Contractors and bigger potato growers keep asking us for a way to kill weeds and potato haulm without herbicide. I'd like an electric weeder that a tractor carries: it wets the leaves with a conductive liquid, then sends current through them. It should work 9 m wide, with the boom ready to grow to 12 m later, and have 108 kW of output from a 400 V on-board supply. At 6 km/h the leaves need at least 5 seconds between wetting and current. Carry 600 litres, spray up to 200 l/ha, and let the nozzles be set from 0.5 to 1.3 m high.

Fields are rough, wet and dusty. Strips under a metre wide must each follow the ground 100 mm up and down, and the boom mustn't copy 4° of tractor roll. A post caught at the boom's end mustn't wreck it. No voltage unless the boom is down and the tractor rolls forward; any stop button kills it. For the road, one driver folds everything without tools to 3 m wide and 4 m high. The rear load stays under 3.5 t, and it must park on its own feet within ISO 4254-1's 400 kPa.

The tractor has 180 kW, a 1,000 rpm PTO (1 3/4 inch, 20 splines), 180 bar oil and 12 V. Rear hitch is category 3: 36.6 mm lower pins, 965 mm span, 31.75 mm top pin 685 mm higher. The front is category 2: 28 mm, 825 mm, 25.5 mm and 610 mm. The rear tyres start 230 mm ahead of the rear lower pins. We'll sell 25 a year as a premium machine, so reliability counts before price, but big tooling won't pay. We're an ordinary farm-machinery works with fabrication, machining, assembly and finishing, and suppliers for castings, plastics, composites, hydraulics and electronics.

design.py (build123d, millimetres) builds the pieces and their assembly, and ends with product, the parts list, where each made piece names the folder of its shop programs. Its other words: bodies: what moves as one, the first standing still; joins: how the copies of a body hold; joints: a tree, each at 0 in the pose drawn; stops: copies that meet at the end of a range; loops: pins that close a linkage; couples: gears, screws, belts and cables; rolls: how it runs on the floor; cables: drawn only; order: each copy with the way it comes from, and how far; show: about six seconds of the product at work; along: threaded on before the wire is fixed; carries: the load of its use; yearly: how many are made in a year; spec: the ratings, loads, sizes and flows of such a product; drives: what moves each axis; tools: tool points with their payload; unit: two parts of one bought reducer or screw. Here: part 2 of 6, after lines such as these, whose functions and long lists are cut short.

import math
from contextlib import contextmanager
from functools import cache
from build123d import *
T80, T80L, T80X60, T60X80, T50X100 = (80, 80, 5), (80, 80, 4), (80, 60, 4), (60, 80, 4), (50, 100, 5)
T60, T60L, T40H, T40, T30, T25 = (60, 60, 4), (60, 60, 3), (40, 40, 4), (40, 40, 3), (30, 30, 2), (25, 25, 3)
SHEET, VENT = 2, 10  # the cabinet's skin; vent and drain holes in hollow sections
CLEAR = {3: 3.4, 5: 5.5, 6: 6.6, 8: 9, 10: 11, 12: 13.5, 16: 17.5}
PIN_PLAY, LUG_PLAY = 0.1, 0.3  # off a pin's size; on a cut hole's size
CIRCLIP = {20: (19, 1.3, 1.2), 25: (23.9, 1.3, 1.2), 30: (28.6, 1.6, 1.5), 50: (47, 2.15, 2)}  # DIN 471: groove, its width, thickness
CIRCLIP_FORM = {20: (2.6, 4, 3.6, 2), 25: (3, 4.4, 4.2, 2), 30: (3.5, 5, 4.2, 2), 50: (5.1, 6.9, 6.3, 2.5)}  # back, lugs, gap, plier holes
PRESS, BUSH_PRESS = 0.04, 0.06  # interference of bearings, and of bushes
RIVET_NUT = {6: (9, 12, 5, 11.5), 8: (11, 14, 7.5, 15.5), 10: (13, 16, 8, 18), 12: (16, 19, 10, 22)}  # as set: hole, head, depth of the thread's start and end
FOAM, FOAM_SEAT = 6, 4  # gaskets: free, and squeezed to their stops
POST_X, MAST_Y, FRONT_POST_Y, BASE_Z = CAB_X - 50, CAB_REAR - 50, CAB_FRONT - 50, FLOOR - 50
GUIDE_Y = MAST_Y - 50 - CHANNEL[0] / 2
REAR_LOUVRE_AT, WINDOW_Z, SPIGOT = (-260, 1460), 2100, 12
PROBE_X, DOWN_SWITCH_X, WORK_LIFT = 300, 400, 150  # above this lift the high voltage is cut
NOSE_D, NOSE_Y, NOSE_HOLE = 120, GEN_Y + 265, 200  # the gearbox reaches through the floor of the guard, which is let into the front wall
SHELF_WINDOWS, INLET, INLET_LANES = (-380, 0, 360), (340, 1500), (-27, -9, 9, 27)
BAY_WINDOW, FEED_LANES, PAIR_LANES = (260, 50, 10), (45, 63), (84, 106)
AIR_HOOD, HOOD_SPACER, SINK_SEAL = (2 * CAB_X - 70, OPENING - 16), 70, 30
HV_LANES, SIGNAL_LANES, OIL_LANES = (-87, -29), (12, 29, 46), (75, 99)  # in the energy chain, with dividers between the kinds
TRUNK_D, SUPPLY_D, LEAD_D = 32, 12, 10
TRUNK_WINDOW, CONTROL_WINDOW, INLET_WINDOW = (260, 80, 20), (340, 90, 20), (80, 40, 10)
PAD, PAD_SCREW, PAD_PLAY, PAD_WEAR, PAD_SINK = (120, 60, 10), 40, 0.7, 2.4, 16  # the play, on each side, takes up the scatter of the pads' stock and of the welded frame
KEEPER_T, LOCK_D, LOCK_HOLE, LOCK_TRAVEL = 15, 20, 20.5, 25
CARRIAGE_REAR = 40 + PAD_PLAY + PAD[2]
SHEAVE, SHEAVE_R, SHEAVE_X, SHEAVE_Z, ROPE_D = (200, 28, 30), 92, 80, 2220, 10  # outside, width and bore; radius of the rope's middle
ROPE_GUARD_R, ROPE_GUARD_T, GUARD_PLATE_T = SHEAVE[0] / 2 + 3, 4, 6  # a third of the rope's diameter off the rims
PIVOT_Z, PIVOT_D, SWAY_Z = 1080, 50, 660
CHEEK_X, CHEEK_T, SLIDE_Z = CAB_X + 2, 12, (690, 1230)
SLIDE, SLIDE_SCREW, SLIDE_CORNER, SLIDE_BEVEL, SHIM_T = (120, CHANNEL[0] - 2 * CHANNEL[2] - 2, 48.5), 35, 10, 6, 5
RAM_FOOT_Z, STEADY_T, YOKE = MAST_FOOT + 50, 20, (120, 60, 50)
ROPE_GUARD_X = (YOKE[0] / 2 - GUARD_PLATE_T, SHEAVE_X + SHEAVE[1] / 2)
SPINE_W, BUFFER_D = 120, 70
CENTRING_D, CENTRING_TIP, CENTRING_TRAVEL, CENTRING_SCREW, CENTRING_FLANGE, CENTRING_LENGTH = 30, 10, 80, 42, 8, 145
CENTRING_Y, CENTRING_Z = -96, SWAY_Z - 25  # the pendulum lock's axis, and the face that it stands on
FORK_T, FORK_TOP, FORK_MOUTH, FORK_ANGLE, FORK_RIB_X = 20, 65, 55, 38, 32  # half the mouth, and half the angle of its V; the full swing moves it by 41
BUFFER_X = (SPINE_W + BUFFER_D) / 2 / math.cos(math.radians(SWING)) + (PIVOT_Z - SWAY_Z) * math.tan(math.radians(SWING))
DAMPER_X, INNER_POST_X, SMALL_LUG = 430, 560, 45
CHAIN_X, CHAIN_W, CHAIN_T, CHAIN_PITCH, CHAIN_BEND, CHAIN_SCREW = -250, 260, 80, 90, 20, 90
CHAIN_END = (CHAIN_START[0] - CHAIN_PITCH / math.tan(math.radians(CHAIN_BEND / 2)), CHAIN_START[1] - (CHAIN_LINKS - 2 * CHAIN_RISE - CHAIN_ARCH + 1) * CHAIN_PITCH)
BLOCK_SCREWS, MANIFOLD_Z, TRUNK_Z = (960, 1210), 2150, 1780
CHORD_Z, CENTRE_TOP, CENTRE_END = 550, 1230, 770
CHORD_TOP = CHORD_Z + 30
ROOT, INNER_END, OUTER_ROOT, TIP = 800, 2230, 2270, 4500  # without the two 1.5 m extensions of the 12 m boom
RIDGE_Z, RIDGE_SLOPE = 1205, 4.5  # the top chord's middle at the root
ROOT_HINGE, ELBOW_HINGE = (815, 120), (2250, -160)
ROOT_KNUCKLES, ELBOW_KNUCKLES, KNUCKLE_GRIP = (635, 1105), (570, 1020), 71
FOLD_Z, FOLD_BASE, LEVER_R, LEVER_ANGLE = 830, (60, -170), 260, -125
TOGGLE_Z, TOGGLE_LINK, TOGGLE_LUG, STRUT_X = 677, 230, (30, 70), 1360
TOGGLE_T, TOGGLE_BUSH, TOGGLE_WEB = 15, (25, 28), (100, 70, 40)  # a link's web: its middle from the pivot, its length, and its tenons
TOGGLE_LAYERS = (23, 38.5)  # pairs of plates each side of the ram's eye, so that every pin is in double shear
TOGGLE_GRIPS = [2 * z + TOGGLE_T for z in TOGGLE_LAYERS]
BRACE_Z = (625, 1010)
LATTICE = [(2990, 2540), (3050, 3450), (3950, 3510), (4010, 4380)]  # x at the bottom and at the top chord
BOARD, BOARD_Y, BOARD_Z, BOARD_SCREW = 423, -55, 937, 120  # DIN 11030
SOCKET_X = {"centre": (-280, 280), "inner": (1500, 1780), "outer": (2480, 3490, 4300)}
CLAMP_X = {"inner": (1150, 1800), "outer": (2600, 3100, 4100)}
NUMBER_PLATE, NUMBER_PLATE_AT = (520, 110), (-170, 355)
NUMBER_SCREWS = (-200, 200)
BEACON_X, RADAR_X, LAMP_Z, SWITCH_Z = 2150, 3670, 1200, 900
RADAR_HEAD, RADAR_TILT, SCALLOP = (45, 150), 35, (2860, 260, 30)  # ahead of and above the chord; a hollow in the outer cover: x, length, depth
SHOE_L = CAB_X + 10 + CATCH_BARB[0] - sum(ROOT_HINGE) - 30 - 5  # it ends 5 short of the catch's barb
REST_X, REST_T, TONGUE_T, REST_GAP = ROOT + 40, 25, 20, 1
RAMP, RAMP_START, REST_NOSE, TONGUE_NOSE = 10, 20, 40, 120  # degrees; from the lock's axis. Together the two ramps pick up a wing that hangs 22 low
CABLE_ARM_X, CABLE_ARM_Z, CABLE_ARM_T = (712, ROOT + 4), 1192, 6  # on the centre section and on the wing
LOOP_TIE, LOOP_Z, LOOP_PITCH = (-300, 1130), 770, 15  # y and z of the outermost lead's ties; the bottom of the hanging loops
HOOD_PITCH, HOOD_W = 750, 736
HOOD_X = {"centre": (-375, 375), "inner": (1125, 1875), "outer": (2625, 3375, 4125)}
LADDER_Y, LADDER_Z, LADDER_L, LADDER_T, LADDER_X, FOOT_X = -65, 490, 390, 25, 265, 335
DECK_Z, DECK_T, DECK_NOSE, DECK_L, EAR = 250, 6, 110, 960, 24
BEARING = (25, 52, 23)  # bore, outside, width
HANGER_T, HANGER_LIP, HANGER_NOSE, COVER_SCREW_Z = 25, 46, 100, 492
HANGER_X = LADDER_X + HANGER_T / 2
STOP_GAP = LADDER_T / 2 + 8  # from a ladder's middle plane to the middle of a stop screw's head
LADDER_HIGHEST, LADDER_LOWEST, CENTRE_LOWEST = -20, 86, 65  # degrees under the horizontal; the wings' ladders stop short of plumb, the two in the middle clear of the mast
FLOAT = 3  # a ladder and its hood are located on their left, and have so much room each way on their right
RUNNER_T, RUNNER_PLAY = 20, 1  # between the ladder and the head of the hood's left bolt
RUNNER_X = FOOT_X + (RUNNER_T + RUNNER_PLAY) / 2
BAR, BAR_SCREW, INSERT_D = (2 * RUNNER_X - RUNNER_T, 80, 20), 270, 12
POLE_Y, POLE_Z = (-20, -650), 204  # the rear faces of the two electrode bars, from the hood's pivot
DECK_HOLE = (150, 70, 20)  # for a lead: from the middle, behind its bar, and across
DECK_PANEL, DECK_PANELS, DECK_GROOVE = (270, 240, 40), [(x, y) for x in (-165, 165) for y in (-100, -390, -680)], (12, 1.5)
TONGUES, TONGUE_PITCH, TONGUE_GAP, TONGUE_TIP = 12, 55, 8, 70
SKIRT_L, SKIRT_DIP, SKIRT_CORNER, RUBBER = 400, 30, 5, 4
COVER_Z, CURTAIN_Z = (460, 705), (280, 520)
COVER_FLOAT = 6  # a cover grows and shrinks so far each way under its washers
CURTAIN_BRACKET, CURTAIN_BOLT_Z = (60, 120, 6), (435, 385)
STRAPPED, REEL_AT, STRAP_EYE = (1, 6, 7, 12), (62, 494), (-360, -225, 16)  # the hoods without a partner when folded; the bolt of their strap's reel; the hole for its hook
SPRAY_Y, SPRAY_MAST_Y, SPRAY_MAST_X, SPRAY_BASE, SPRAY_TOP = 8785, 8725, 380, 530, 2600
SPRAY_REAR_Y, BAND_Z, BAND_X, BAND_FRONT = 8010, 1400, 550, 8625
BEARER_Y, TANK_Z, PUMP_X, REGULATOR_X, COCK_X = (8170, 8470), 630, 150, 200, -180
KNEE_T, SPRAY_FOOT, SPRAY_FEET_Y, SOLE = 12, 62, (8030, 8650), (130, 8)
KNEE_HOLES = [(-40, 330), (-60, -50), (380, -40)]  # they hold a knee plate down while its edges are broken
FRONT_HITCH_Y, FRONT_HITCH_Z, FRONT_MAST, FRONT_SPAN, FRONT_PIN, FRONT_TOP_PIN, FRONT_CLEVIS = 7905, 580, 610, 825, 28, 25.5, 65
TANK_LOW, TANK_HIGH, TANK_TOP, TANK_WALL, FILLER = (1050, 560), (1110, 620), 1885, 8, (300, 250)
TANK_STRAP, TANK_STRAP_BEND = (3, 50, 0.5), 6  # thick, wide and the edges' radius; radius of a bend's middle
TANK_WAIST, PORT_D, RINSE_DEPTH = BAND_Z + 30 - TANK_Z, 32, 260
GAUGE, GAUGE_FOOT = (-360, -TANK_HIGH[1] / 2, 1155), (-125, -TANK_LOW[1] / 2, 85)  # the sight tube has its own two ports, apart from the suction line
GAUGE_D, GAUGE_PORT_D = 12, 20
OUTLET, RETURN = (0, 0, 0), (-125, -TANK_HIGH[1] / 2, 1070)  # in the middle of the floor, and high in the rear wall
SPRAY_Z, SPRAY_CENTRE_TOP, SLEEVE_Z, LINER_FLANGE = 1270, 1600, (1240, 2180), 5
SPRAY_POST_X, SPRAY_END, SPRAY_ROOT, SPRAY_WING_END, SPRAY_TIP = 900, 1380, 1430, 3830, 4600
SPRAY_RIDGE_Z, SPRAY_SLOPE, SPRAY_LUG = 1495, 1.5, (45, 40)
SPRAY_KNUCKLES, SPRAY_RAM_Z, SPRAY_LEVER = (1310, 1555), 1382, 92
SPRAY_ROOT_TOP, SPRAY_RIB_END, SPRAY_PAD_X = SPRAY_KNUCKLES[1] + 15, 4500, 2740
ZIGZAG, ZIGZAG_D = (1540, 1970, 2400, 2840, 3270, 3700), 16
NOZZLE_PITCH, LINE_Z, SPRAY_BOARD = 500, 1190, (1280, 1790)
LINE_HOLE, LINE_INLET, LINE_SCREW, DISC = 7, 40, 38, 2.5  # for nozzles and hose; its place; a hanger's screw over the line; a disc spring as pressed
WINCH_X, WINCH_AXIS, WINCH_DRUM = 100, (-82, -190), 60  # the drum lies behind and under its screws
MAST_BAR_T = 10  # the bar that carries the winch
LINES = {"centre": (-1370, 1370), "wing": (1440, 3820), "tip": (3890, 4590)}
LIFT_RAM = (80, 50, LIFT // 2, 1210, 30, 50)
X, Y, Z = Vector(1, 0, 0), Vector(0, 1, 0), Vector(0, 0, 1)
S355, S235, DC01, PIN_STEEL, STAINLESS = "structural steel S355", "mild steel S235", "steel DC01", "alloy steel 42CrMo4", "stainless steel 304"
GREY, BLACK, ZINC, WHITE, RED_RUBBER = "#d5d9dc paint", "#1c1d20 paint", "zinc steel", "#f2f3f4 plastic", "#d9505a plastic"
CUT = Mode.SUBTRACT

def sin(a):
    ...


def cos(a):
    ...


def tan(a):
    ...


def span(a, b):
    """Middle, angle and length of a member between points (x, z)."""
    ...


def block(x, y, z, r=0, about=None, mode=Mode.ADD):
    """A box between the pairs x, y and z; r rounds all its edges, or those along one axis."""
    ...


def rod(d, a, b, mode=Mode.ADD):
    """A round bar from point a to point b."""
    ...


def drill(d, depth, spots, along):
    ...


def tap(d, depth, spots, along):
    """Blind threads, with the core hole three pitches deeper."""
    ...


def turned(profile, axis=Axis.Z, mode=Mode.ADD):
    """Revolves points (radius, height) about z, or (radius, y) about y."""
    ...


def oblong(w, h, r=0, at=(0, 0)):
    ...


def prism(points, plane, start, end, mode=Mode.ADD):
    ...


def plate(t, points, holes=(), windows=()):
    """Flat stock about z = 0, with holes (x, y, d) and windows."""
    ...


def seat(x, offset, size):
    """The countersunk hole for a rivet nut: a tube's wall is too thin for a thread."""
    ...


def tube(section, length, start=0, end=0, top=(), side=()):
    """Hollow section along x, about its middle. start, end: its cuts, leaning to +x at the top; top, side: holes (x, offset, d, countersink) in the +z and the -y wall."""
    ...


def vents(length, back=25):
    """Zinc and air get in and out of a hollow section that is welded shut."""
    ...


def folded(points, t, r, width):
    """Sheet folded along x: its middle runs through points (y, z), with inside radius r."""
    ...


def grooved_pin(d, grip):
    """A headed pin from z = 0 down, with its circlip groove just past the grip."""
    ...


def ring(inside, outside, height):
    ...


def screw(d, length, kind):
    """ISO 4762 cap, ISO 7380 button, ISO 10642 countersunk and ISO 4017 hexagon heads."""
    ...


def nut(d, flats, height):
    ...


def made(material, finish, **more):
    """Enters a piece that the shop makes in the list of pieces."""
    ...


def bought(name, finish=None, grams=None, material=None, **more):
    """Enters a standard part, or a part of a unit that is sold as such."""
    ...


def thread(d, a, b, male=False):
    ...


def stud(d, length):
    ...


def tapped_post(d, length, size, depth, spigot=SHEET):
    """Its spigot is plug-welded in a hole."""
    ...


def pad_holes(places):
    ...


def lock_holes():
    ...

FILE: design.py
@made(S355, BLACK)
def make_pivot_block():
    return plate(T80[0], oblong(*T80[:2]), [(0, 0, PIVOT_D)])


@made(S355, BLACK)
def make_sway_beam():
    return tube(T80, 2 * CHEEK_X, side=pad_holes((-INNER_POST_X, 0, INNER_POST_X)) + [(i * BUFFER_X, 0, SPIGOT + 0.2) for i in (-1, 1)])


@made(S355, BLACK)
def make_carriage_cheek():
    rear, low, high = CARRIAGE_REAR - GUIDE_Y - 4, SLIDE_Z[0] - 80, SLIDE_Z[1] + 80
    return plate(CHEEK_T, [(rear + 5, low + 5, 5), (60, low + 15, 15), (60, high - 15, 15), (-50, high - 15, 15), (rear + 15, PIVOT_Z + 50, 15)],
                 [(0, z + j * SLIDE_SCREW, CLEAR[10]) for z in SLIDE_Z for j in (-1, 1)])


@made("acetal (POM)", "black plastic")
def make_mast_slide():  # its bevel clears the channel's root radii
    with BuildPart() as slide:
        prism(oblong(*SLIDE[:2], SLIDE_CORNER), Plane.XY, -SLIDE[2], 0)
        chamfer(slide.faces().sort_by(Axis.Z)[0].edges(), SLIDE_BEVEL)
        tap(10, 27, [(i * SLIDE_SCREW, 0, 0) for i in (-1, 1)], -Z)
    return slide.part


@made(STAINLESS, "stainless steel")
def make_slide_shim():  # cut from 1 to 10 thick, to suit the welded mast and the slides' wear
    return plate(SHIM_T, oblong(SLIDE[0], 110, 6), [(i * SLIDE_SCREW, 0, CLEAR[10]) for i in (-1, 1)])


@made(S355, BLACK)
def make_switch_flag():  # stands before the switch on the mast while the boom is at working height
    reach = MAST_Y - 50 - 38 - CARRIAGE_REAR - T80[0]
    return folded([(-30, -reach), (-30, -2), (35, -2)], 4, 4, WORK_LIFT + 20)


@made(S355, "#55595f paint")
def make_yoke_block():
    return plate(YOKE[2], oblong(*YOKE[:2]), [(0, 0, 22)])


@made(S355, "#55595f paint")
def make_crosshead():
    """One each side of the yoke block, down along the ram's rod."""
    w, top = YOKE[0] / 2, YOKE[2] / 2
    return plate(12, [(-18, -195, 15), (18, -195, 15), (w - 15, -100, 15), (w, top), (-w, top), (15 - w, -100, 15)], windows=[[(i * 17, -160, 6), (i * 36, -95, 6)] for i in (-1, 1)])


def half_octagon(r, foot):
    """Over a circle of that radius, and down each side to a height."""
    a = r * tan(22.5)
    return [(r, foot), (r, a), (a, r), (-a, r), (-r, a), (-r, foot)]


@made(S235, "#55595f paint")
def make_rope_guard():
    """Hoods the whole wrap, so that a slack rope stays in its groove; the sheave goes on with the rope laid round it."""
    return folded(half_octagon(ROPE_GUARD_R + ROPE_GUARD_T / 2, -25), ROPE_GUARD_T, 6, ROPE_GUARD_X[1] - ROPE_GUARD_X[0])


@made(S235, "#55595f paint")
def make_guard_plate():  # stands on the yoke block, inside the guard
    corners = [(*p, 8) for p in half_octagon(ROPE_GUARD_R - 8, 0)[1:-1]]
    return plate(GUARD_PLATE_T, [(ROPE_GUARD_R, YOKE[2] / 2), *corners, (-ROPE_GUARD_R, YOKE[2] / 2)])


def welded_stud(d, shoulder, collar, journal, spigot=0):
    """Its collar stands on z = 0; the journal ends in a circlip groove."""
    groove, wide, _ = CIRCLIP[d]
    r, edge = (d - PIN_PLAY) / 2, collar + journal + 0.4
    foot = [(0, -spigot), (r - 1, -spigot), (r, 1 - spigot), (r, 0)] if spigot else [(0, 0)]
    with BuildPart() as part:
        turned(foot + [(shoulder / 2, 0), (shoulder / 2, collar), (r, collar), (r, edge), (groove / 2, edge), (groove / 2, edge + wide), (r, edge + wide),
                       (r, edge + 6), (r - 1, edge + 7), (0, edge + 7)])
    return part.part


@made(S355, BLACK)
def make_pendulum_pin():  # its journal is masked, and greased
    return welded_stud(PIVOT_D, 64, CARRIAGE_REAR - 44, 88, 80)


@made(S355, BLACK)
def make_damper_stud():
    return welded_stud(20, 32, CARRIAGE_REAR - 15.5, 31)


@made(S355, "#55595f paint")
def make_sheave_stud():
    return welded_stud(SHEAVE[2], 44, SHEAVE_X - (SHEAVE[1] + YOKE[0] + 1) / 2, SHEAVE[1] + 1)


@made(S355, BLACK)
def make_buffer_post():
    return tapped_post(40, 2 * CARRIAGE_REAR, 16, 28)


@made(S355, BLACK)
def make_keeper():
    return plate(KEEPER_T, oblong(2 * BUFFER_X + 70, 80, 20), pad_holes([0]) + [(i * BUFFER_X, 0, CLEAR[16]) for i in (-1, 1)])


@made(S355, BLACK)
def make_lock_bracket():
    back = -CARRIAGE_REAR - KEEPER_T - CENTRING_Y
    return plate(KEEPER_T, [(85, back), (-85, back), (-50, -24, 12), (50, -24, 12)], [(0, 0, CENTRING_D + 1)] + [(i * CENTRING_SCREW, 0, 10) for i in (-1, 1)])


@made("acetal (POM)", "white plastic")
def make_wear_pad():
    with BuildPart() as pad:
        prism(oblong(*PAD[:2], 5), Plane.XY, -PAD[2], 0)
        with Locations(*[(i * PAD_SCREW, 0, 0) for i in (-1, 1)]):
            CounterSinkHole(CLEAR[5] / 2, PAD_SINK / 2, counter_sink_angle=90)
    return pad.part


@made(S355, BLACK)
def make_chain_arm():
    return tube(T60, CARRIAGE_REAR + 80 - CHAIN_END[0] - CHAIN_T / 2 - 12)


@made(S355, BLACK)
def make_chain_plate():
    return plate(12, oblong(CHAIN_W - 30, 90, 10), [(i * CHAIN_SCREW, 0, 10) for i in (-1, 1)])


# ================================================================ electrode boom
def ridge(x, off=0):
    """Height of the wings' top chord at x: its middle, or a face that lies off from it."""
    return RIDGE_Z - (x - ROOT) * tan(RIDGE_SLOPE) + off / cos(RIDGE_SLOPE)


def hanger_x(section):
    return [x + i * HANGER_X for x in HOOD_X[section] for i in (-1, 1)]


def bottom_chord(section, stock, a, b, more=()):
    return tube(stock, b - a, top=[seat(x - (a + b) / 2, 0, 10) for x in (*SOCKET_X[section], *more)])


def top_chord(a, b, holes, start, end):
    return tube(T60L, (b - a) / cos(RIDGE_SLOPE), start, end, top=[seat((x - (a + b) / 2) / cos(RIDGE_SLOPE), 0, 6) for x in holes])


def wing_post(stock, x, **holes):
    """Stands on the bottom chord, and is cut to the slope of the top chord; its +z faces the root."""
    return tube(stock, ridge(x, -30) - CHORD_TOP, 0, RIDGE_SLOPE, **holes)


def brace_span():
    return span((ROOT + 80, BRACE_Z[0]), (INNER_END - 60, BRACE_Z[1]))


def strut_top():
    (x, z), angle, _ = brace_span()
    return z + (STRUT_X - x) * tan(angle) - 30 / cos(angle)


def lattice_span(k):
    low, high = LATTICE[k]
    return span((low, CHORD_TOP), (high, ridge(high, -30)))


def lattice_bar(k):
    _, angle, length = lattice_span(k)
    return tube(T30, length, angle - 90, angle - 90 + RIDGE_SLOPE)


@made(S355, BLACK)
def make_centre_bottom_chord():
    return bottom_chord("centre", T80X60, -CENTRE_END, CENTRE_END)


@made(S355, BLACK)
def make_centre_top_chord():
    return tube(T80, 2 * CENTRE_END, side=[seat(i * INNER_POST_X, BLOCK_SCREWS[1] - CENTRE_TOP + 40, 8) for i in (-1, 1)])


@made(S355, BLACK)
def make_centre_end_post():
    return tube(T80, CENTRE_TOP - 80 - CHORD_TOP)


@made(S355, BLACK)
def make_centre_inner_post():
    return tube(T80X60, CENTRE_TOP - 80 - CHORD_TOP, side=[seat(BLOCK_SCREWS[0] - (CENTRE_TOP - 80 + CHORD_TOP) / 2, 0, 8)])


@made(S355, BLACK)
def make_spine_plate():
    """Hangs on the pendulum pin and swings between the buffers."""
    low, high = CHORD_TOP - PIVOT_Z, CENTRE_TOP - 80 - PIVOT_Z
    return plate(20, oblong(SPINE_W, high - low, 0, (0, (low + high) / 2)), [(0, 0, 60)])


@made(S355, BLACK)
def make_spine_web():  # two close the spine plates into a box, which takes the fold rams' twist
    return plate(10, oblong(40, CENTRE_TOP - 80 - CHORD_TOP))


@made(S355, BLACK)
def make_fold_ram_bracket():
    x, y = FOLD_BASE
    return plate(15, [(SPINE_W / 2, -40), (-SPINE_W / 2, -40), (-x, y, 40), (x, y, 40)], [(i * x, y, 30 + LUG_PLAY) for i in (-1, 1)])


@made(S355, BLACK)
def make_root_fork_lug():
    x, y = CENTRE_END - ROOT_HINGE[0], 40 - ROOT_HINGE[1]
    return plate(20, [(x - 35, y), (x, y), (x, y - 45), (x + 22, y - 45), (x + 24, y + 5), (0, 0, 42)], [(0, 0, 30 + LUG_PLAY)])


@made(S355, BLACK)
def make_root_eye_lug():
    x, y = ROOT - ROOT_HINGE[0], 30 - ROOT_HINGE[1]
    return plate(25, [(x + 6, y), (x + 74, y), (0, 0, 42)], [(0, 0, 38)])


def elbow_lug(t, hole):
    x, y = INNER_END - ELBOW_HINGE[0], -30 - ELBOW_HINGE[1]
    return plate(t, [(x - 2, y), (x - 58, y), (0, 0, 42)], [(0, 0, hole)])


@made(S355, BLACK)
def make_elbow_fork_lug():
    return elbow_lug(20, 30 + LUG_PLAY)


@made(S355, BLACK)
def make_elbow_eye_lug():
    return elbow_lug(25, 38)


def lever_pin():
    return ROOT_HINGE[0] + LEVER_R * cos(LEVER_ANGLE), ROOT_HINGE[1] + LEVER_R * sin(LEVER_ANGLE)


@made(S355, BLACK)
def make_fold_lever():
    x, y = ROOT - lever_pin()[0], -30 - lever_pin()[1]
    return plate(15, [(x + 76, y), (x + 4, y), (x - 15, y - 22), (0, 0, 38), (x + 36, y - 70, 40)], [(0, 0, 30 + LUG_PLAY)])


@made(S355, BLACK)
def make_toggle_lug():
    x, y = TOGGLE_LUG
    return plate(TOGGLE_T, [(x + 26, y), (x - 26, y), (0, 0, 32)], [(0, 0, 25)])


@made(S355, ZINC)
def make_toggle_link():
    """Two of them and a web are welded into a forked link."""
    middle, _, tenon = TOGGLE_WEB
    return plate(TOGGLE_T, [(0, 0, 28), (TOGGLE_LINK, 0, 28)], [(x, 0, TOGGLE_BUSH[1]) for x in (0, TOGGLE_LINK)], [oblong(tenon + 0.3, TOGGLE_T + 0.3, 0, (middle, 0))])


def toggle_web(layer):
    """Its tenons are plug-welded from outside."""
    (_, length, tenon), inside, outside = TOGGLE_WEB, layer - TOGGLE_T / 2, layer + TOGGLE_T / 2 - 2
    half = [(tenon / 2, -outside), (tenon / 2, -inside), (length / 2, -inside), (length / 2, inside), (tenon / 2, inside), (tenon / 2, outside)]
    return plate(TOGGLE_T, half + [(-x, -y) for x, y in half])


@made(S355, ZINC)
def make_inner_link_web():
    return toggle_web(TOGGLE_LAYERS[0])


@made(S355, ZINC)
def make_outer_link_web():
    return toggle_web(TOGGLE_LAYERS[1])


@made(S355, BLACK)
def make_small_lug():
    return plate(10, [(20, SMALL_LUG), (-20, SMALL_LUG), (0, 0, 24)], [(0, 0, 20 + LUG_PLAY)])


@made(S355, BLACK)
def make_catch_shoe():
    return tube(T50X100, SHOE_L)


@made(S355, BLACK)
def make_cable_arm():
    """Stands off a top chord's rear face; the leads are tied to its side, and hang from there clear of the fold lever."""
    y, z = LOOP_TIE[0] + 35, LOOP_TIE[1] - CABLE_ARM_Z
    slots = [oblong(6, 14, 2, (y + (k - 0.5) * LOOP_PITCH, z)) for k in range(6)]
    return plate(CABLE_ARM_T, [(0, -22), (0, 22), (y + 45, -18, 40), (y - 10, z - 6, 12), (y + 76, z - 6, 12)], windows=slots)


def rest_plate(t, nose, holes):
    """From a wing's back to the plane in which the two folded wings meet, and on as a greased ramp."""
    y = -30 - ELBOW_HINGE[1]
    with BuildPart() as rest:
        add(plate(t, [(30, y), (-30, y), (-44, 20), (-34, 10 - nose, 10), (34, 10 - nose, 10), (44, 20)], holes))
        split(bisect_by=Plane((0, -RAMP_START, t / 2), z_dir=(0, -sin(RAMP), cos(RAMP))), keep=Keep.BOTTOM)
    return rest.part


@made(S355, BLACK)
def make_wing_rest():  # carries the folded outer wing, and its lock
    return rest_plate(REST_T, REST_NOSE, [(y, x, d) for x, y, d in lock_holes()])


@made(S355, BLACK)
def make_wing_tongue():  # rides up onto the rest, and takes the lock's bolt
    return rest_plate(TONGUE_T, TONGUE_NOSE, [(0, 0, LOCK_D + 3)])


@made(S355, BLACK)
def make_inner_bottom_chord():
    return bottom_chord("inner", T60, ROOT, INNER_END)


@made(S355, BLACK)
def make_inner_top_chord():
    return top_chord(ROOT, INNER_END, (*CLAMP_X["inner"], BEACON_X), -RIDGE_SLOPE, -RIDGE_SLOPE)


@made(S355, BLACK)
def make_root_post():
    return wing_post(T60X80, ROOT + 40, top=[seat(SWITCH_Z - (ridge(ROOT + 40, -30) + CHORD_TOP) / 2, 0, 8)])


@made(S355, BLACK)
def make_elbow_post():
    return wing_post(T60, INNER_END - 30)


@made(S355, BLACK)
def make_inner_brace():
    _, angle, length = brace_span()
    return tube(T60L, length, angle, angle)


@made(S355, BLACK)
def make_ram_strut():
    return tube(T60L, strut_top() - CHORD_TOP, 0, -brace_span()[1])


@made(S355, BLACK)
def make_outer_bottom_chord():
    return bottom_chord("outer", T60, OUTER_ROOT, TIP, [RADAR_X])


@made(S355, BLACK)
def make_outer_top_chord():
    return top_chord(OUTER_ROOT, TIP - 60, CLAMP_X["outer"], -RIDGE_SLOPE, -RIDGE_SLOPE)


@made(S355, BLACK)
def make_outer_root_post():
    return wing_post(T60, OUTER_ROOT + 30, top=[seat(SWITCH_Z - (ridge(OUTER_ROOT + 30, -30) + CHORD_TOP) / 2, 0, 8)])


@made(S355, BLACK)
def make_tip_post():
    top = BOARD_Z + BOARD
    return tube(T60, top - CHORD_TOP, top=[seat(LAMP_Z - (top + CHORD_TOP) / 2, 0, 8), (12 - (top - CHORD_TOP) / 2, 0, VENT)])


@made(S355, BLACK)
def make_first_lattice_bar():
    return lattice_bar(0)


@made(S355, BLACK)
def make_second_lattice_bar():
    return lattice_bar(1)


@made(S355, BLACK)
def make_third_lattice_bar():
    return lattice_bar(2)


@made(S355, BLACK)
def make_fourth_lattice_bar():
    return lattice_bar(3)


@made(S355, BLACK)
def make_board_bracket():
    return plate(6, [(0, 190), (-80, 160, 10), (-80, -160, 10), (0, -190)], [(BOARD_Y + 30 - 25, j * BOARD_SCREW, 6) for j in (-1, 1)])


@made("aluminium 5052-H32", "#c8202c paint")
def make_warning_board():
    return plate(SHEET, oblong(BOARD, BOARD, 8), [(BOARD / 2 - 25, j * BOARD_SCREW, CLEAR[6]) for j in (-1, 1)])


def ladder_stop(dip, side=1):
    """A stop screw, from the ladder's pivot: under the rail at that dip, or over it."""
    return -2 * STOP_GAP * cos(dip + 30 * side), -2 * STOP_GAP * sin(dip + 30 * side)


@made(S355, BLACK)
def make_left_hanger():
    """Carries a ladder's bearing against a lip, behind the chord, and the curtain and cover in front of it."""
    under, nose = CHORD_Z - 30 - LADDER_Z, HANGER_NOSE - LADDER_Y
    stops = [ladder_stop(LADDER_HIGHEST, -1), ladder_stop(CENTRE_LOWEST), ladder_stop(LADDER_LOWEST)]
    reel = REEL_AT[0] - LADDER_Y, REEL_AT[1] - LADDER_Z
    with BuildPart() as hanger:
        add(plate(HANGER_T, [(nose, under), (28, under), (*stops[0], 15), (0, 0, 38), (*stops[1], 17), (75, -20), (nose, -20)], [(0, 0, HANGER_LIP)] + [(*p, 10) for p in (*stops, reel)]))
        drill(BEARING[1] - PRESS, BEARING[2], [(0, 0, HANGER_T / 2)], -Z)
        tap(8, 16, [(nose, COVER_SCREW_Z - LADDER_Z, 0)], -X)
    return hanger.part


@made(S355, BLACK)
def make_right_hanger():
    with BuildPart() as hanger:
        add(make_left_hanger())
        mirror(about=Plane.XY, mode=Mode.REPLACE)
    return hanger.part


@made(S355, BLACK)
def make_curtain_bracket():
    (w, h, t), top = CURTAIN_BRACKET, LADDER_Z - 20
    return plate(t, oblong(w, h, 5, (0, top - h / 2)), [(0, z, 8) for z in CURTAIN_BOLT_Z])


def curtain_holes(section):
    return [(x, z, CLEAR[8]) for x in hanger_x(section) for z in CURTAIN_BOLT_Z]


def cover_holes(section):
    return [(x, COVER_SCREW_Z, CLEAR[8]) for x in hanger_x(section)]


def cover_fixings(section):
    """One round hole near its middle locates a cover; the others are slots, which the washers hide."""
    holes = cover_holes(section)
    fixed = holes.pop(len(holes) // 2 - 1)
    return [fixed], [[(x + i * COVER_FLOAT, z, d / 2) for i in (-1, 1)] for x, z, d in holes]


def sheet_between(t, x, z, holes, slots=()):
    return plate(t, oblong(x[1] - x[0], z[1] - z[0], 5, (sum(x) / 2, sum(z) / 2)), holes, slots)


@made("PP", WHITE)
def make_inner_cover():
    (low, high), a, b = COVER_Z, ROOT + 20, INNER_END + 15
    return plate(10, [(a, low), (b, low), (b, high), (a + 75, high), (a + 75, low + 100), (a, low + 60)], *cover_fixings("inner"))


@made("PP", WHITE)
def make_outer_cover():
    (low, high), (x, length, depth) = COVER_Z, SCALLOP
    window = [(RADAR_X + 90, high), (RADAR_X + 45, high - 45, -30), (RADAR_X - 45, high - 45, -30), (RADAR_X - 90, high)]  # the radar looks through it
    scallop = [(x + length / 2, high), (x, high - depth + 200, -200), (x - length / 2, high)]
    return plate(10, [(OUTER_ROOT - 15, low), (TIP, low), (TIP, high), *window, *scallop, (OUTER_ROOT - 15, high)], *cover_fixings("outer"))


@made("PP", WHITE)
def make_centre_cover():
    return sheet_between(10, (4 - HOOD_PITCH, HOOD_PITCH - 4), (COVER_Z[0], CURTAIN_Z[1]), *cover_fixings("centre"))


@made("rubber EPDM", RED_RUBBER)
def make_inner_curtain():
    return sheet_between(RUBBER, (ROOT - 20, INNER_END + 15), CURTAIN_Z, cover_holes("inner") + curtain_holes("inner"))

@made("rubber EPDM", RED_RUBBER)
def make_outer_curtain():
    return sheet_between(RUBBER, (OUTER_ROOT - 15, TIP), CURTAIN_Z, cover_holes("outer") + curtain_holes("outer"))


@made("rubber EPDM", RED_RUBBER)
def make_centre_curtain():
    return sheet_between(RUBBER, (4 - HOOD_PITCH, HOOD_PITCH - 4), CURTAIN_Z, cover_holes("centre") + [(NUMBER_PLATE_AT[0] + x, NUMBER_PLATE_AT[1], CLEAR[6]) for x in NUMBER_SCREWS])


@made("aluminium 5052-H32", "#f2f3f4 paint")
def make_number_plate():
    return plate(1, oblong(*NUMBER_PLATE, 8), [(x, 0, CLEAR[6]) for x in NUMBER_SCREWS])


@made(S355, GREY)
def make_centring_fork():
    """The pendulum lock's bolt comes down into its greased V, pushes the boom square to the mast, and ends in the slot."""
    slot = CENTRING_D / 2 + 0.5
    neck = FORK_TOP - (FORK_MOUTH - slot) / tan(FORK_ANGLE)
    half = [(22, -45), (100, 25), (100, FORK_TOP), (FORK_MOUTH, FORK_TOP), (slot, neck), (slot - 8, -8, -8)]
    return plate(FORK_T, half + [(-p[0], *p[1:]) for p in half[::-1]])


@made(S355, BLACK)
def make_fork_rib():
    return plate(15, oblong(-CENTRING_Y - FORK_T / 2 - 40, 44))


@made(PIN_STEEL, ZINC)
def make_hinge_pin():
    return grooved_pin(30, KNUCKLE_GRIP)


@made(PIN_STEEL, ZINC)
def make_lift_pin():
    return grooved_pin(30, LIFT_RAM[5] + 32)


@made(PIN_STEEL, ZINC)
def make_toggle_pin():
    return grooved_pin(25, TOGGLE_GRIPS[0])


@made(PIN_STEEL, ZINC)
def make_link_pin():
    return grooved_pin(25, TOGGLE_GRIPS[1])


@made(PIN_STEEL, ZINC)
def make_small_pin():
    return grooved_pin(20, 52)


@made(PIN_STEEL, ZINC)
def make_spray_hinge_pin():
    return grooved_pin(20, 32)


# ================================================================ applicator; a hood's pieces are drawn from its pivot
@made("phenolic laminate", "#efece0 plastic")
def make_ladder():
    rail, foot, bar, rung, r = LADDER_X - 45, FOOT_X - 42, (-318, -272), (-178, -135), 20
    head, toe = LADDER_X - FLOAT / 2, FOOT_X - FLOAT / 2
    edge = head - 2  # only the pad at the pivot touches the bearing, on its inner ring
    pad = [(edge + 10, -18, -10), (head, -11.5), (head, 11.5), (edge + 10, 18, -10)]
    half = [(foot - r, bar[0] - r, -r), (foot, -LADDER_L - 18), (toe, -LADDER_L - 18), (toe - 35, bar[1] - 35, 35), (edge + r, bar[1] + r, -r),
            *pad, (edge, 40), (rail, 40), (rail - r, rung[1] + r, -r)]
    with BuildPart() as ladder:
        add(plate(LADDER_T, half + [(-p[0], *p[1:]) for p in half[::-1]], windows=[oblong(2 * rail, rung[0] - bar[1], r, (0, (rung[0] + bar[1]) / 2))]))
        for i in (-1, 1):
            tap(12, 33, [(i * head, 0, 0), (i * toe, -LADDER_L, 0)], -i * X)
    return ladder.part


PIVOT_BOLT, HOOD_BOLT, FLOATING_BOLT = [(journal, 30, 30) for journal in (BEARING[2], RUNNER_T + RUNNER_PLAY, BEARING[2] + 2 * FLOAT)]  # journal, thread, across flats


def shoulder_bolt(journal, length, flats):
    r, end = BEARING[0] / 2 - 0.01, -journal - length
    with BuildPart() as bolt:
        with BuildSketch():
            RegularPolygon(flats / 2, 6, major_radius=False)
        extrude(amount=8)
        turned([(0, 0), (r, 0), (r, 0.5 - journal), (r - 0.5, -journal), (4.7, -journal), (4.7, -journal - 4), (6, -journal - 4), (6, end + 1.2), (4.8, end), (0, end)])
    return bolt.part


def turned_bolt(sizes):
    return made("stainless steel 303", "stainless steel", threads=[thread(12, (0, 0, -sizes[0] - 4), (0, 0, -sum(sizes[:2])), True)])


@turned_bolt(PIVOT_BOLT)
def make_pivot_bolt():
    return shoulder_bolt(*PIVOT_BOLT)


@turned_bolt(HOOD_BOLT)
def make_hood_bolt():
    return shoulder_bolt(*HOOD_BOLT)


@turned_bolt(FLOATING_BOLT)
def make_floating_bolt():
    return shoulder_bolt(*FLOATING_BOLT)


def hood_stop():
    return -STOP_GAP, 35


def deck_tail():
    return DECK_NOSE - DECK_L, -EAR - DECK_T


@made("PP", WHITE)
def make_deck():
    ears = [oblong(RUNNER_T + 0.6, 88, 0, (i * RUNNER_X, -6)) for i in (-1, 1)]
    wide, deep = DECK_GROOVE
    with BuildPart() as deck:
        add(plate(DECK_T, oblong(HOOD_W, DECK_L, 6, (0, DECK_NOSE - DECK_L / 2)), [(DECK_HOLE[0], y - DECK_HOLE[1], DECK_HOLE[2]) for y in POLE_Y], ears))
        with BuildSketch(Plane.XY.offset(DECK_T / 2)):
            with Locations(*DECK_PANELS):
                RectangleRounded(*DECK_PANEL)
                RectangleRounded(DECK_PANEL[0] - 2 * wide, DECK_PANEL[1] - 2 * wide, DECK_PANEL[2] - wide, mode=CUT)
        extrude(amount=-deep, mode=CUT)
    return deck.part


@made("PP", WHITE)
def make_runner():
    """The hood slides on two of them; the ear reaches up through the deck to the ladder."""
    (tail, top), ground = deck_tail(), -DECK_Z - EAR
    points = [(DECK_NOSE - 25, top), (37, top + 6, -6), (0, 0, 28), (*hood_stop(), 17), (-48.5, top + 6, -6), (tail, top), (tail - 95 * cos(SKIRT_DIP), top - 95 * sin(SKIRT_DIP)),
              (tail + 130, ground + 60, 60), (-360, ground + 150, 150)]
    return plate(RUNNER_T, points, [(0, 0, BEARING[0] + LUG_PLAY), (*hood_stop(), 10), STRAP_EYE])


@made("PP", WHITE)
def make_cross_bar():
    return plate(BAR[2], oblong(*BAR[:2]), [(i * BAR_SCREW, 0, INSERT_D) for i in (-1, 1)])


@made("PP", WHITE)
def make_skirt_bar():
    return plate(BAR[2], oblong(*BAR[:2]), [(i * BAR_SCREW, 0, 8) for i in (-1, 0, 1)])


@made("stainless spring steel 301", "stainless steel")
def make_tongue_comb():
    """Trails at 45 degrees from its bar, and its tips lie on the crop; the two outer tips reach out under the runners to the hood's full width."""
    knee, drop, width = -55, POLE_Z - 2, TONGUES * TONGUE_PITCH - TONGUE_GAP
    end = -TONGUE_TIP - drop - knee
    with BuildPart() as comb:
        add(folded([(-0.5, 22), (-0.5, knee), (-0.5 - drop - knee, -drop), (end, -drop)], 1, 45, width))
        block((-HOOD_W / 2, HOOD_W / 2), (end, end + 45), (-drop - 0.5, -drop + 0.5))
        with Locations(*[((k - TONGUES / 2) * TONGUE_PITCH, 0, -35) for k in range(1, TONGUES)]):
            Box(TONGUE_GAP, 600, drop, align=(Align.CENTER, Align.CENTER, Align.MAX), mode=CUT)
        drill(CLEAR[8], 1, [(i * BAR_SCREW, 0, 0) for i in (-1, 1)], -Y)
    return comb.part


@made(STAINLESS, "stainless steel")
def make_busbar():
    return plate(4, oblong(TONGUES * TONGUE_PITCH - TONGUE_GAP, 36, 8), [(i * BAR_SCREW, 0, CLEAR[8]) for i in (-1, 1)])


@made("rubber EPDM", RED_RUBBER)
def make_skirt():
    return plate(RUBBER, oblong(HOOD_W, SKIRT_L, SKIRT_CORNER, (0, 46 - SKIRT_L / 2)), [(i * BAR_SCREW, 0, CLEAR[8]) for i in (-1, 0, 1)])


# ================================================================ front sprayer
def spray_post(section, length):
    return tube(section, length, top=vents(length))


def knuckle_post(length):
    """Vented between its knuckles."""
    return tube(T40, length, top=vents(length, 60))


def spray_rail(section, length, cut=0, holes=()):
    return tube(section, length, cut, cut, side=[*vents(length), *holes])


@made(S355, ZINC)
def make_spray_runner():
    return spray_rail(T60X80, SPRAY_MAST_Y - SPRAY_REAR_Y)


@made(S355, ZINC)
def make_knee_plate():
    """Reaches round the hitch beam from the upright to the runner, and carries the tank's moment to the top link."""
    top, toe = FRONT_HITCH_Z + FRONT_MAST - SPRAY_BASE, BEARER_Y[1] + 115 - SPRAY_REAR_Y
    return plate(KNEE_T, [(toe, 0), (8, 8, -8), (0, top), (-20, top), (-95, 0, 45), (-30, -85, 45), (200, -85, 45), (toe, -40)],
                 [(*spot, CLEAR[6]) for spot in KNEE_HOLES])


@made(S355, ZINC)
def make_spray_foot():  # the sprayer is parked on four, with its pins 200 above the ground
    return tube(T60, SPRAY_FOOT, top=[(SPRAY_FOOT / 2 - 20, 0, VENT)])


@made(S235, ZINC)
def make_spray_sole():  # under 250 kPa with a full tank
    return plate(SOLE[1], oblong(SOLE[0], SOLE[0], 15), [(0, 0, VENT)])


@made(S355, ZINC)
def make_spray_mast():
    length = SPRAY_TOP - SPRAY_BASE + T60X80[1]
    return tube(T60, length, side=[seat(length / 2 - 30, 0, 8)])


@made(S355, ZINC)
def make_spray_mast_bar():
    return plate(MAST_BAR_T, oblong(2 * SPRAY_MAST_X + 60, 60, 5), [(i * SPRAY_MAST_X, 0, CLEAR[8]) for i in (-1, 1)] + [(WINCH_X + i * 35, 0, 8) for i in (-1, 1)])


@made(S355, ZINC)
def make_tank_bearer():
    return tube(T50X100, 1040, top=[seat(PUMP_X + i * 60, 0, 8) for i in (-1, 1)], side=[seat(COCK_X, 0, 8)])


@made(S355, ZINC)
def make_spray_upright():
    return spray_post(T50X100, BAND_Z - 20 - TANK_Z)


@made(S355, ZINC)
def make_band_post():
    return spray_post(T40, BAND_Z - 20 - SPRAY_BASE)


@made(S355, ZINC)
def make_top_link_beam():
    return spray_rail(T50X100, 2 * SPRAY_MAST_X - T50X100[1], holes=[seat(REGULATOR_X + i * 60, 0, 8) for i in (-1, 1)])


@made(S355, ZINC)
def make_band_rail():
    return tube(T40H, 2 * BAND_X + 40, side=[seat(0, 0, 8)])


@made(S355, ZINC)
def make_band_side():
    return spray_rail(T40, BAND_FRONT - SPRAY_REAR_Y - 40)


def front_hitch_lug(pin):
    back = SPRAY_REAR_Y - 25 - FRONT_HITCH_Y
    return plate(15, [(back, -39), (back, 39), (0, 0, 36)], [(0, 0, pin + 0.5)])


@made(S355, ZINC)
def make_front_lower_lug():
    return front_hitch_lug(FRONT_PIN)


@made(S355, ZINC)
def make_front_top_lug():
    return front_hitch_lug(FRONT_TOP_PIN)


def tank_shape(inset=0):
    """The tank's outside, or its room: a wide top over a narrow foot, with upright grooves."""
    r = 40 + inset
    with BuildPart() as rib:
        with BuildSketch(Plane.XZ):
            with BuildLine():
                Polyline((r, 0), (r, 1000), (0, 1000), (0, -r))
                RadiusArc((0, -r), (r, 0), -r)
            make_face()
        revolve()
    with BuildPart() as tank:
        for (w, l), z in ((TANK_LOW, inset), (TANK_LOW, TANK_WAIST + inset / 4), (TANK_HIGH, TANK_WAIST + 60 + inset / 4), (TANK_HIGH, TANK_TOP - TANK_Z - inset)):
            with BuildSketch(Plane.XY.offset(z)):
                RectangleRounded(w - 2 * inset, l - 2 * inset, l / 2 - 190 - inset)
        loft(ruled=True)
        for k, radius in ((-1, 90 - inset), (0, 60 - inset)):
            fillet(tank.faces().sort_by(Axis.Z)[k].edges(), radius)
        for (w, l), end, way in ((TANK_LOW, TANK_WAIST - 100, -Z), (TANK_HIGH, TANK_WAIST + 170, Z)):
            spots = [(i * (w / 2 + 14), y) for i in (-1, 1) for y in (-90, 90)] + [(x, j * (l / 2 + 14)) for j in (-1, 1) for x in (-250, 0, 250)]
            add([Plane((x, y, end), Vector(x, y), way) * rib.part.solid() for x, y in spots], mode=CUT)
            fillet(tank.edges(Select.NEW), 16 - inset)
    return tank.part


@made("HDPE", "#f0cf1a plastic")
def make_tank():
    with BuildPart() as tank:
        add(tank_shape())
        add(tank_shape(TANK_WALL), mode=CUT)
        drill(FILLER[1], TANK_WALL + 2, [(i * FILLER[0], 0, TANK_TOP - TANK_Z) for i in (-1, 1)], -Z)
        drill(PORT_D, TANK_WALL + 2, [OUTLET], Z)
        drill(PORT_D, TANK_WALL + 2, [RETURN], Y)
        drill(GAUGE_PORT_D, TANK_WALL + 2, [GAUGE, GAUGE_FOOT], Y)
    return tank.part


def tank_strap_points():
    reach, top = (BAND_FRONT - SPRAY_REAR_Y + T40[0] + TANK_STRAP[0]) / 2, TANK_TOP - BAND_Z + TANK_STRAP[0] / 2
    return [Vector(0, y, z) for y, z in ((-reach, -20), (-reach, top), (reach, top), (reach, -20))]


@made(S235, ZINC)
def make_tank_strap():
    """Round-edged flat bar, which cuts neither a hand nor the tank."""
    points = tank_strap_points()
    with BuildPart() as strap:
        with BuildLine():
            FilletPolyline(*points, radius=TANK_STRAP_BEND)
        with BuildSketch(Plane(points[0], Y, Z)):
            RectangleRounded(*TANK_STRAP)
        sweep()
        rod(CLEAR[8], (0, points[0].Y - 2, 0), (0, points[-1].Y + 2, 0), CUT)
    return strap.part


@made(S235, ZINC)
def make_spray_sleeve():
    return tube(T80L, SLEEVE_Z[1] - SLEEVE_Z[0])


@made(S235, ZINC)
def make_sleeve_rung():
    return spray_rail(T40, 2 * SPRAY_MAST_X - T80L[0])


@made(S235, ZINC)
def make_spray_centre_chord():
    return tube(T40, 2 * SPRAY_END)


@made(S235, ZINC)
def make_spray_centre_post():
    return knuckle_post(SPRAY_CENTRE_TOP - SPRAY_Z - 40)


@made(S235, BLACK)
def make_board_stand():
    h, w = SPRAY_BOARD[1] + 25 - SPRAY_CENTRE_TOP - 20, BOARD_SCREW + 25
    return plate(6, [(-35, -h), (35, -h), (35, -80), (w, -20), (w, 20), (-w, 20), (-w, -20), (-35, -80)], [(i * BOARD_SCREW, 0, 6) for i in (-1, 1)])


@made(S235, ZINC)
def make_spray_lug():
    x, y = SPRAY_LUG
    return plate(10, [(17 - x, y), (-17 - x, y), (0, 0, 23)], [(0, 0, 20 + LUG_PLAY)])


@made(S235, ZINC)
def make_spray_knuckle():
    """Wraps three sides of its post and is welded all along, so that the wing's moment goes into the tube's side walls."""
    (x, y), half, r = SPRAY_LUG, T40[0] / 2 + 0.15, 2 * T40[2]
    end = y + T40[1] - r
    slot = [(half - x, end), (half - x - r, y + r, -r), (r - half - x, y + r, -r), (-half - x, end)]
    return plate(10, [(0, 0, 23), (32 - x, end), *slot, (-32 - x, end), (-24 - x, y - 4, 8)], [(0, 0, 20 + LUG_PLAY)])


@made(S235, ZINC)
def make_spray_lever():
    """Reaches round the root post."""
    x, y = SPRAY_LUG[0] - SPRAY_LEVER, SPRAY_LUG[1] + SPRAY_LEVER
    return plate(10, [(x + 44, y + 30), (x + 20, y + 30), (x + 20, y), (x - 17, y), (0, 0, 24)], [(0, 0, 20 + LUG_PLAY)])


def spray_ridge(x, off=0):
    return SPRAY_RIDGE_Z - (x - SPRAY_ROOT) * tan(SPRAY_SLOPE) + off / cos(SPRAY_SLOPE)


@made(S235, ZINC)
def make_spray_wing_chord():
    return tube(T40, SPRAY_WING_END - SPRAY_ROOT)


@made(S235, ZINC)
def make_spray_wing_ridge():
    return spray_rail(T30, (SPRAY_WING_END - SPRAY_ROOT - 80) / cos(SPRAY_SLOPE), -SPRAY_SLOPE)


@made(S235, ZINC)
def make_spray_root_post():
    return knuckle_post(SPRAY_ROOT_TOP - SPRAY_Z - 20)


@made(S235, ZINC)
def make_spray_end_post():
    return spray_post(T40, 170)


@made(S235, ZINC)
def make_spray_end_plate():  # stiffens the wing's end against the tip's hinge
    return plate(4, [(-160, -15), (0, -15), (0, 165), (-160, 165), (-160, 120), (-70, 90), (-70, 20)])


def zigzag_points():
    """A short flat lies on a chord at each node."""
    height = lambda k, x: SPRAY_Z + 20 + ZIGZAG_D / 2 if k % 2 else spray_ridge(x, -15 - ZIGZAG_D / 2)
    return [Vector(x - SPRAY_ROOT, 0, height(k, x) - SPRAY_Z) for k, node in enumerate(ZIGZAG) for x in (node - 30, node + 30)]


@made(S235, ZINC)
def make_zigzag():
    points = zigzag_points()
    with BuildPart() as brace:
        with BuildLine():
            FilletPolyline(*points, radius=2 * ZIGZAG_D)
        with BuildSketch(Plane(points[0], z_dir=points[1] - points[0])):
            Circle(ZIGZAG_D / 2)
        sweep()
    return brace.part


@made(S235, ZINC)
def make_spray_tip_chord():
    return tube(T40, SPRAY_TIP - SPRAY_WING_END)


def tip_rib_span():
    return SPRAY_WING_END + 2 * SPRAY_LUG[0], SPRAY_RIB_END


@made(S235, ZINC)
def make_spray_tip_rib():  # lies on the tip's chord
    start, end = tip_rib_span()
    return spray_rail(T30, end - start)


def nozzle_x(section):
    a, b = LINES[section]
    return [x for k in range(-9, 9) if a < (x := (k + 0.5) * NOZZLE_PITCH) < b]


def spray_line(section):
    """Its underside, which is +z, has a hole for each nozzle, and one for the hose at the root end."""
    a, b = LINES[section]
    return tube(T25, b - a, top=[((a + b) / 2 - x, 0, LINE_HOLE) for x in (*nozzle_x(section), a + LINE_INLET)])


@made(STAINLESS, "stainless steel")
def make_centre_spray_line():
    return spray_line("centre")


@made(STAINLESS, "stainless steel")
def make_wing_spray_line():
    return spray_line("wing")


@made(STAINLESS, "stainless steel")
def make_tip_spray_line():
    return spray_line("tip")


@made(STAINLESS, "stainless steel")
def make_line_hanger():
    """Hangs a spray line from its chord, and closes its end."""
    top = SPRAY_Z - 20 - LINE_Z
    return plate(5, [(14, top), (-14, top), (-12, -12, 5), (12, -12, 5)], [(0, LINE_SCREW, CLEAR[8])])


@made(S235, ZINC)
def make_line_tab():
    """The stainless line is screwed to it, after the boom has been galvanised."""
    top = SPRAY_Z - 20 - LINE_Z - LINE_SCREW
    return plate(8, [(14, top), (-14, top), (0, 0, 14)], [(0, 0, 8)])


# ================================================================ standard parts
@bought("ISO7380 M6x12", "black steel")
def make_panel_screw():
    return screw(6, 12, "button")


@bought("ISO4762 M6x12")
def make_cap_screw_m6():
    return screw(6, 12, "cap")


@bought("ISO7380 M6x20", "black steel")
def make_wall_screw():
    return screw(6, 20, "button")


@bought("ISO4762 M6x16")
def make_module_screw():
    return screw(6, 16, "cap")


@bought("ISO4762 M3x6")
def make_board_screw():
    return screw(3, 6, "cap")


@bought("ISO10642 M5x16", "stainless steel")
def make_pad_screw():
    return screw(5, 16, "sunk")


@bought("ISO7380 M8x25", "stainless steel")
def make_hood_screw():
    return screw(8, 25, "button")


@bought("ISO4762 M8x25")
def make_long_screw_m8():
    return screw(8, 25, "cap")


@bought("ISO4762 M8x16")
def make_cap_screw_m8():
    return screw(8, 16, "cap")


@bought("hexagon screw M8x25 with captive washer 24 x 2, ISO 10644", ZINC, 20, "steel", threads=stud(8, 23))
def make_cover_bolt():
    with BuildPart() as bolt:
        add(screw(8, 25, "hex").moved(Pos(Z=2)))
        rod(24, (0, 0, 0), (0, 0, 2))
    return bolt.part


@bought("ISO4762 M10x20", "stainless steel")
def make_stop_screw():
    return screw(10, 20, "cap")


@bought("ISO4017 M10x20")
def make_short_bolt_m10():
    return screw(10, 20, "hex")


@bought("ISO4017 M10x35")
def make_long_bolt_m10():
    return screw(10, 35, "hex")


@bought("ISO4762 M12x50")
def make_clamp_bolt():
    return screw(12, 50, "cap")


@bought("ISO4017 M16x35")
def make_keeper_bolt():
    return screw(16, 35, "hex")


@bought("ISO4017 M20x50")
def make_tip_hinge_bolt():
    return screw(20, 50, "hex")


@bought("ISO7040 M6")
def make_lock_nut_m6():
    return nut(6, 10, 7)


@bought("ISO7040 M8")
def make_lock_nut_m8():
    return nut(8, 13, 9.2)


@bought("ISO7040 M12")
def make_lock_nut_m12():
    return nut(12, 18, 14.4)


@bought("ISO7040 M16")
def make_lock_nut_m16():
    return nut(16, 24, 19.6)


@bought("ISO7040 M20")
def make_lock_nut_m20():
    return nut(20, 30, 24)


@bought("eye screw M20 x 80, DIN 580 with long shank", ZINC, 560, "steel C15", threads=stud(20, 80))
def make_eye_screw():
    with BuildPart() as eye:
        turned([(0, -80), (10, -80), (10, 0), (20, 0), (20, 8), (12, 16), (0, 16)])
        with Locations(Location((0, 0, 36), (90, 0, 0))):
            Torus(26, 7)
    return eye.part


@bought("sealed blind rivet 4.8 x 10, dome head, stainless", "stainless steel", 1.5, STAINLESS)
def make_plate_rivet():  # its upset end is left out
    with BuildPart() as rivet:
        turned([(0, -8), (2.48, -8), (2.48, 0), (4.75, 0), (4.75, 0.5), (2.5, 1.5), (0, 1.5)])
    return rivet.part


@bought("knurled press-in nut M8 x 20 with flange 24 x 2, stainless", "stainless steel", 16, STAINLESS, threads=[thread(8, (0, 0, 2), (0, 0, -BAR[2]))])
def make_insert_nut():  # reaches through its bar, so that the screw clamps lug, busbar and comb on metal
    r = (INSERT_D + BUSH_PRESS) / 2
    with BuildPart() as insert:
        turned([(4, 2), (12, 2), (12, 0), (r, 0), (r, 0.5 - BAR[2]), (r - 0.5, -BAR[2]), (4, -BAR[2])])
    return insert.part


@bought("disc spring DIN 2093 A, 40 x 20.4 x 2.25, 6500 N, zinc-flake coated", ZINC, 16, "spring steel")
def make_disc_spring():  # 3.15 high when free
    with BuildPart() as disc:
        turned([(20, 0), (20, 2.25), (10.2, DISC), (10.2, DISC - 2.25)])
    return disc.part


def rivet_nut(d, spacer=0):
    """At its length as set; the collar that folds out behind the wall is left out"""
    hole, head, start, end = RIVET_NUT[d]
    r, neck = hole / 2 - 0.02, d / 2 + 0.2
    top = [(r, 0), (6.5, 0), (6.5, spacer)] if spacer else [(r, (hole - head) / 2), (head / 2 - 0.02, 0)]
    with BuildPart() as part:
        turned([(d / 2, -end), (r - 0.4, -end), (r, 0.4 - end), *top, (neck, spacer), (neck, -start), (d / 2, -start)])
    return part.part


def sold_rivet_nut(d, head, grams):
    return bought(f"blind rivet nut M{d}, {head} head, knurled, steel", ZINC, grams, "steel", threads=[thread(d, (0, 0, -RIVET_NUT[d][2]), (0, 0, -RIVET_NUT[d][3]))])


@sold_rivet_nut(6, "4 mm spacer", 6)
def make_spacer_nut():
    return rivet_nut(6, FOAM_SEAT)


@sold_rivet_nut(6, "countersunk", 4)
def make_rivet_nut_m6():
    return rivet_nut(6)


@sold_rivet_nut(8, "countersunk", 6)
def make_rivet_nut_m8():
    return rivet_nut(8)


@sold_rivet_nut(10, "countersunk", 9)
def make_rivet_nut_m10():
    return rivet_nut(10)


@sold_rivet_nut(12, "countersunk", 17)
def make_rivet_nut_m12():
    return rivet_nut(12)


@bought("STANDOFF M3x10")
def make_standoff():
    return ring(3, 4.2, 10)


@bought(f"hexagon spacer M6 x {HOOD_SPACER}, male and female, steel", ZINC, 45, "steel", threads=[*stud(6, 12), thread(6, (0, 0, HOOD_SPACER), (0, 0, HOOD_SPACER - 14))])
def make_hood_spacer():
    with BuildPart() as spacer:
        with BuildSketch():
            RegularPolygon(5, 6, major_radius=False)
        extrude(amount=HOOD_SPACER)
        rod(6, (0, 0, -12), (0, 0, 0))
        drill(6, 14, [(0, 0, HOOD_SPACER)], -Z)
    return spacer.part


@bought("CLINCH M6")
def make_clinch_nut():
    with BuildPart() as part:
        turned([(3, -0.9), (4.375, -0.9), (4.375, 0), (5.55, 0), (5.55, 4.1), (3, 4.1)])
    return part.part


def circlip(d):
    """Thins toward its two lugs."""
    (groove, _, t), (back, lug, gap, hole) = CIRCLIP[d], CIRCLIP_FORM[d]
    r, eye = groove / 2, gap / 2 + hole
    with BuildPart() as clip:
        with BuildSketch():
            with Locations((0, 0.2 * back)):
                Circle(r + 0.8 * back)
            Rectangle(gap + 4 * hole, r + lug, align=(Align.CENTER, Align.MAX))
            Circle(r + lug, mode=Mode.INTERSECT)
            Circle(r, mode=CUT)
            Rectangle(gap, d, align=(Align.CENTER, Align.MAX), mode=CUT)
            with Locations(*[(i * eye, -math.sqrt((r + lug - hole) ** 2 - eye ** 2)) for i in (-1, 1)]):
                Circle(hole / 2, mode=CUT)
        extrude(amount=t)
    return clip.part


@bought("shaft circlip DIN 471 20 x 1.2, groove 19 x 1.3", "blackened steel", 1.3, "spring steel", flexible=True)
def make_circlip_20():
    return circlip(20)


@bought("shaft circlip DIN 471 25 x 1.2, groove 23.9 x 1.3", "blackened steel", 1.8, "spring steel", flexible=True)
def make_circlip_25():
    return circlip(25)


@bought("shaft circlip DIN 471 30 x 1.5, groove 28.6 x 1.6", "blackened steel", 3.2, "spring steel", flexible=True)
def make_circlip_30():
    return circlip(30)


@bought("shaft circlip DIN 471 50 x 2, groove 47 x 2.15", "blackened steel", 9.8, "spring steel", flexible=True)
def make_circlip_50():
    return circlip(50)


def grommet(w, h, r, bores=()):
    """Lines an opening w x h in sheet that lies under z = 0, or closes it round cables (x, d)."""
    holes, windows = [(x, 0, d) for x, d in bores], [] if bores else [oblong(w - 4, h - 4, r - 2)]
    with BuildPart() as part:
        for z, grow in (((0, 6 if bores else 2), 2), ((-SHEET, 0), 0), ((-SHEET - 2, -SHEET), 2)):
            add(plate(z[1] - z[0], oblong(w + 2 * grow, h + 2 * grow, r + grow), holes, windows).moved(Pos(Z=sum(z) / 2)))
    return part.part


@bought("rubber grommet for a 12 mm hole, 12 x 7, 2 mm panel", "black rubber", 0.9, "rubber", flexible=True)
def make_grommet():
    with BuildPart() as part:
        turned([(3.5, 2), (8, 2), (8, 0), (5.9, 0), (5.9, -SHEET), (6.6, -SHEET), (5.5, -SHEET - 2), (3.5, -SHEET - 2)])
    return part.part


@bought("split cable entry grommet with strain relief, IP54, for a 260 x 80 opening, 2 mm panel", "black rubber", 220, "rubber", flexible=True)
def make_trunk_grommet():
    return grommet(*TRUNK_WINDOW, [(x, TRUNK_D) for x in HV_LANES] + [(x, SUPPLY_D) for x in SIGNAL_LANES])


@bought("rubber edge grommet for a 340 x 90 opening, 2 mm panel", "black rubber", 20, "rubber", flexible=True)
def make_control_grommet():
    return grommet(*CONTROL_WINDOW)


@bought("split cable entry grommet with strain relief, IP54, for an 80 x 40 opening, 2 mm panel", "black rubber", 35, "rubber", flexible=True)
def make_inlet_grommet():
    return grommet(*INLET_WINDOW, [(x, SUPPLY_D) for x in INLET_LANES])


@bought("split cable entry grommet with strain relief, IP54, for a 260 x 50 opening, 2 mm panel", "black rubber", 150, "rubber", flexible=True)
def make_bay_grommet():
    return grommet(*BAY_WINDOW, [(x, 8) for x in INLET_LANES] + [(i * x, d) for i in (-1, 1) for lanes, d in ((FEED_LANES, 11), (PAIR_LANES, 14)) for x in lanes])


@bought("rubber membrane grommet for a 200 mm hole, 120 bore, 2 mm panel", "black rubber", 110, "rubber", flexible=True)
def make_nose_grommet():
    bore, r = NOSE_D / 2 - 1.5, NOSE_HOLE / 2  # it grips the nose
    with BuildPart() as part:
        turned([(bore, 8), (bore + 5, 8), (bore + 5, 2), (r + 4, 2), (r + 4, 0), (r - 0.1, 0), (r - 0.1, -SHEET), (r + 0.6, -SHEET), (r - 1, -SHEET - 2), (r - 5, -SHEET - 2),
                (r - 5, 0), (bore, 0)])
    return part.part


@bought("snap-in strain relief bush, hole 20, cable 10, 6 mm panel", "black plastic", 4, "PA6")
def make_lead_bush():
    r = DECK_HOLE[2] / 2
    with BuildPart() as bush:
        turned([(LEAD_D / 2, 3), (r + 3, 3), (r + 3, 0), (r - 0.1, 0), (r - 0.1, -DECK_T), (r + 0.5, -DECK_T), (r - 1.5, -DECK_T - 4), (LEAD_D / 2, -DECK_T - 4)])
    return bush.part


def foam(size):
    """Gaskets are drawn at their free thickness, into what squeezes them by a third."""
    return f"self-adhesive EPDM foam gasket, {size} mm"
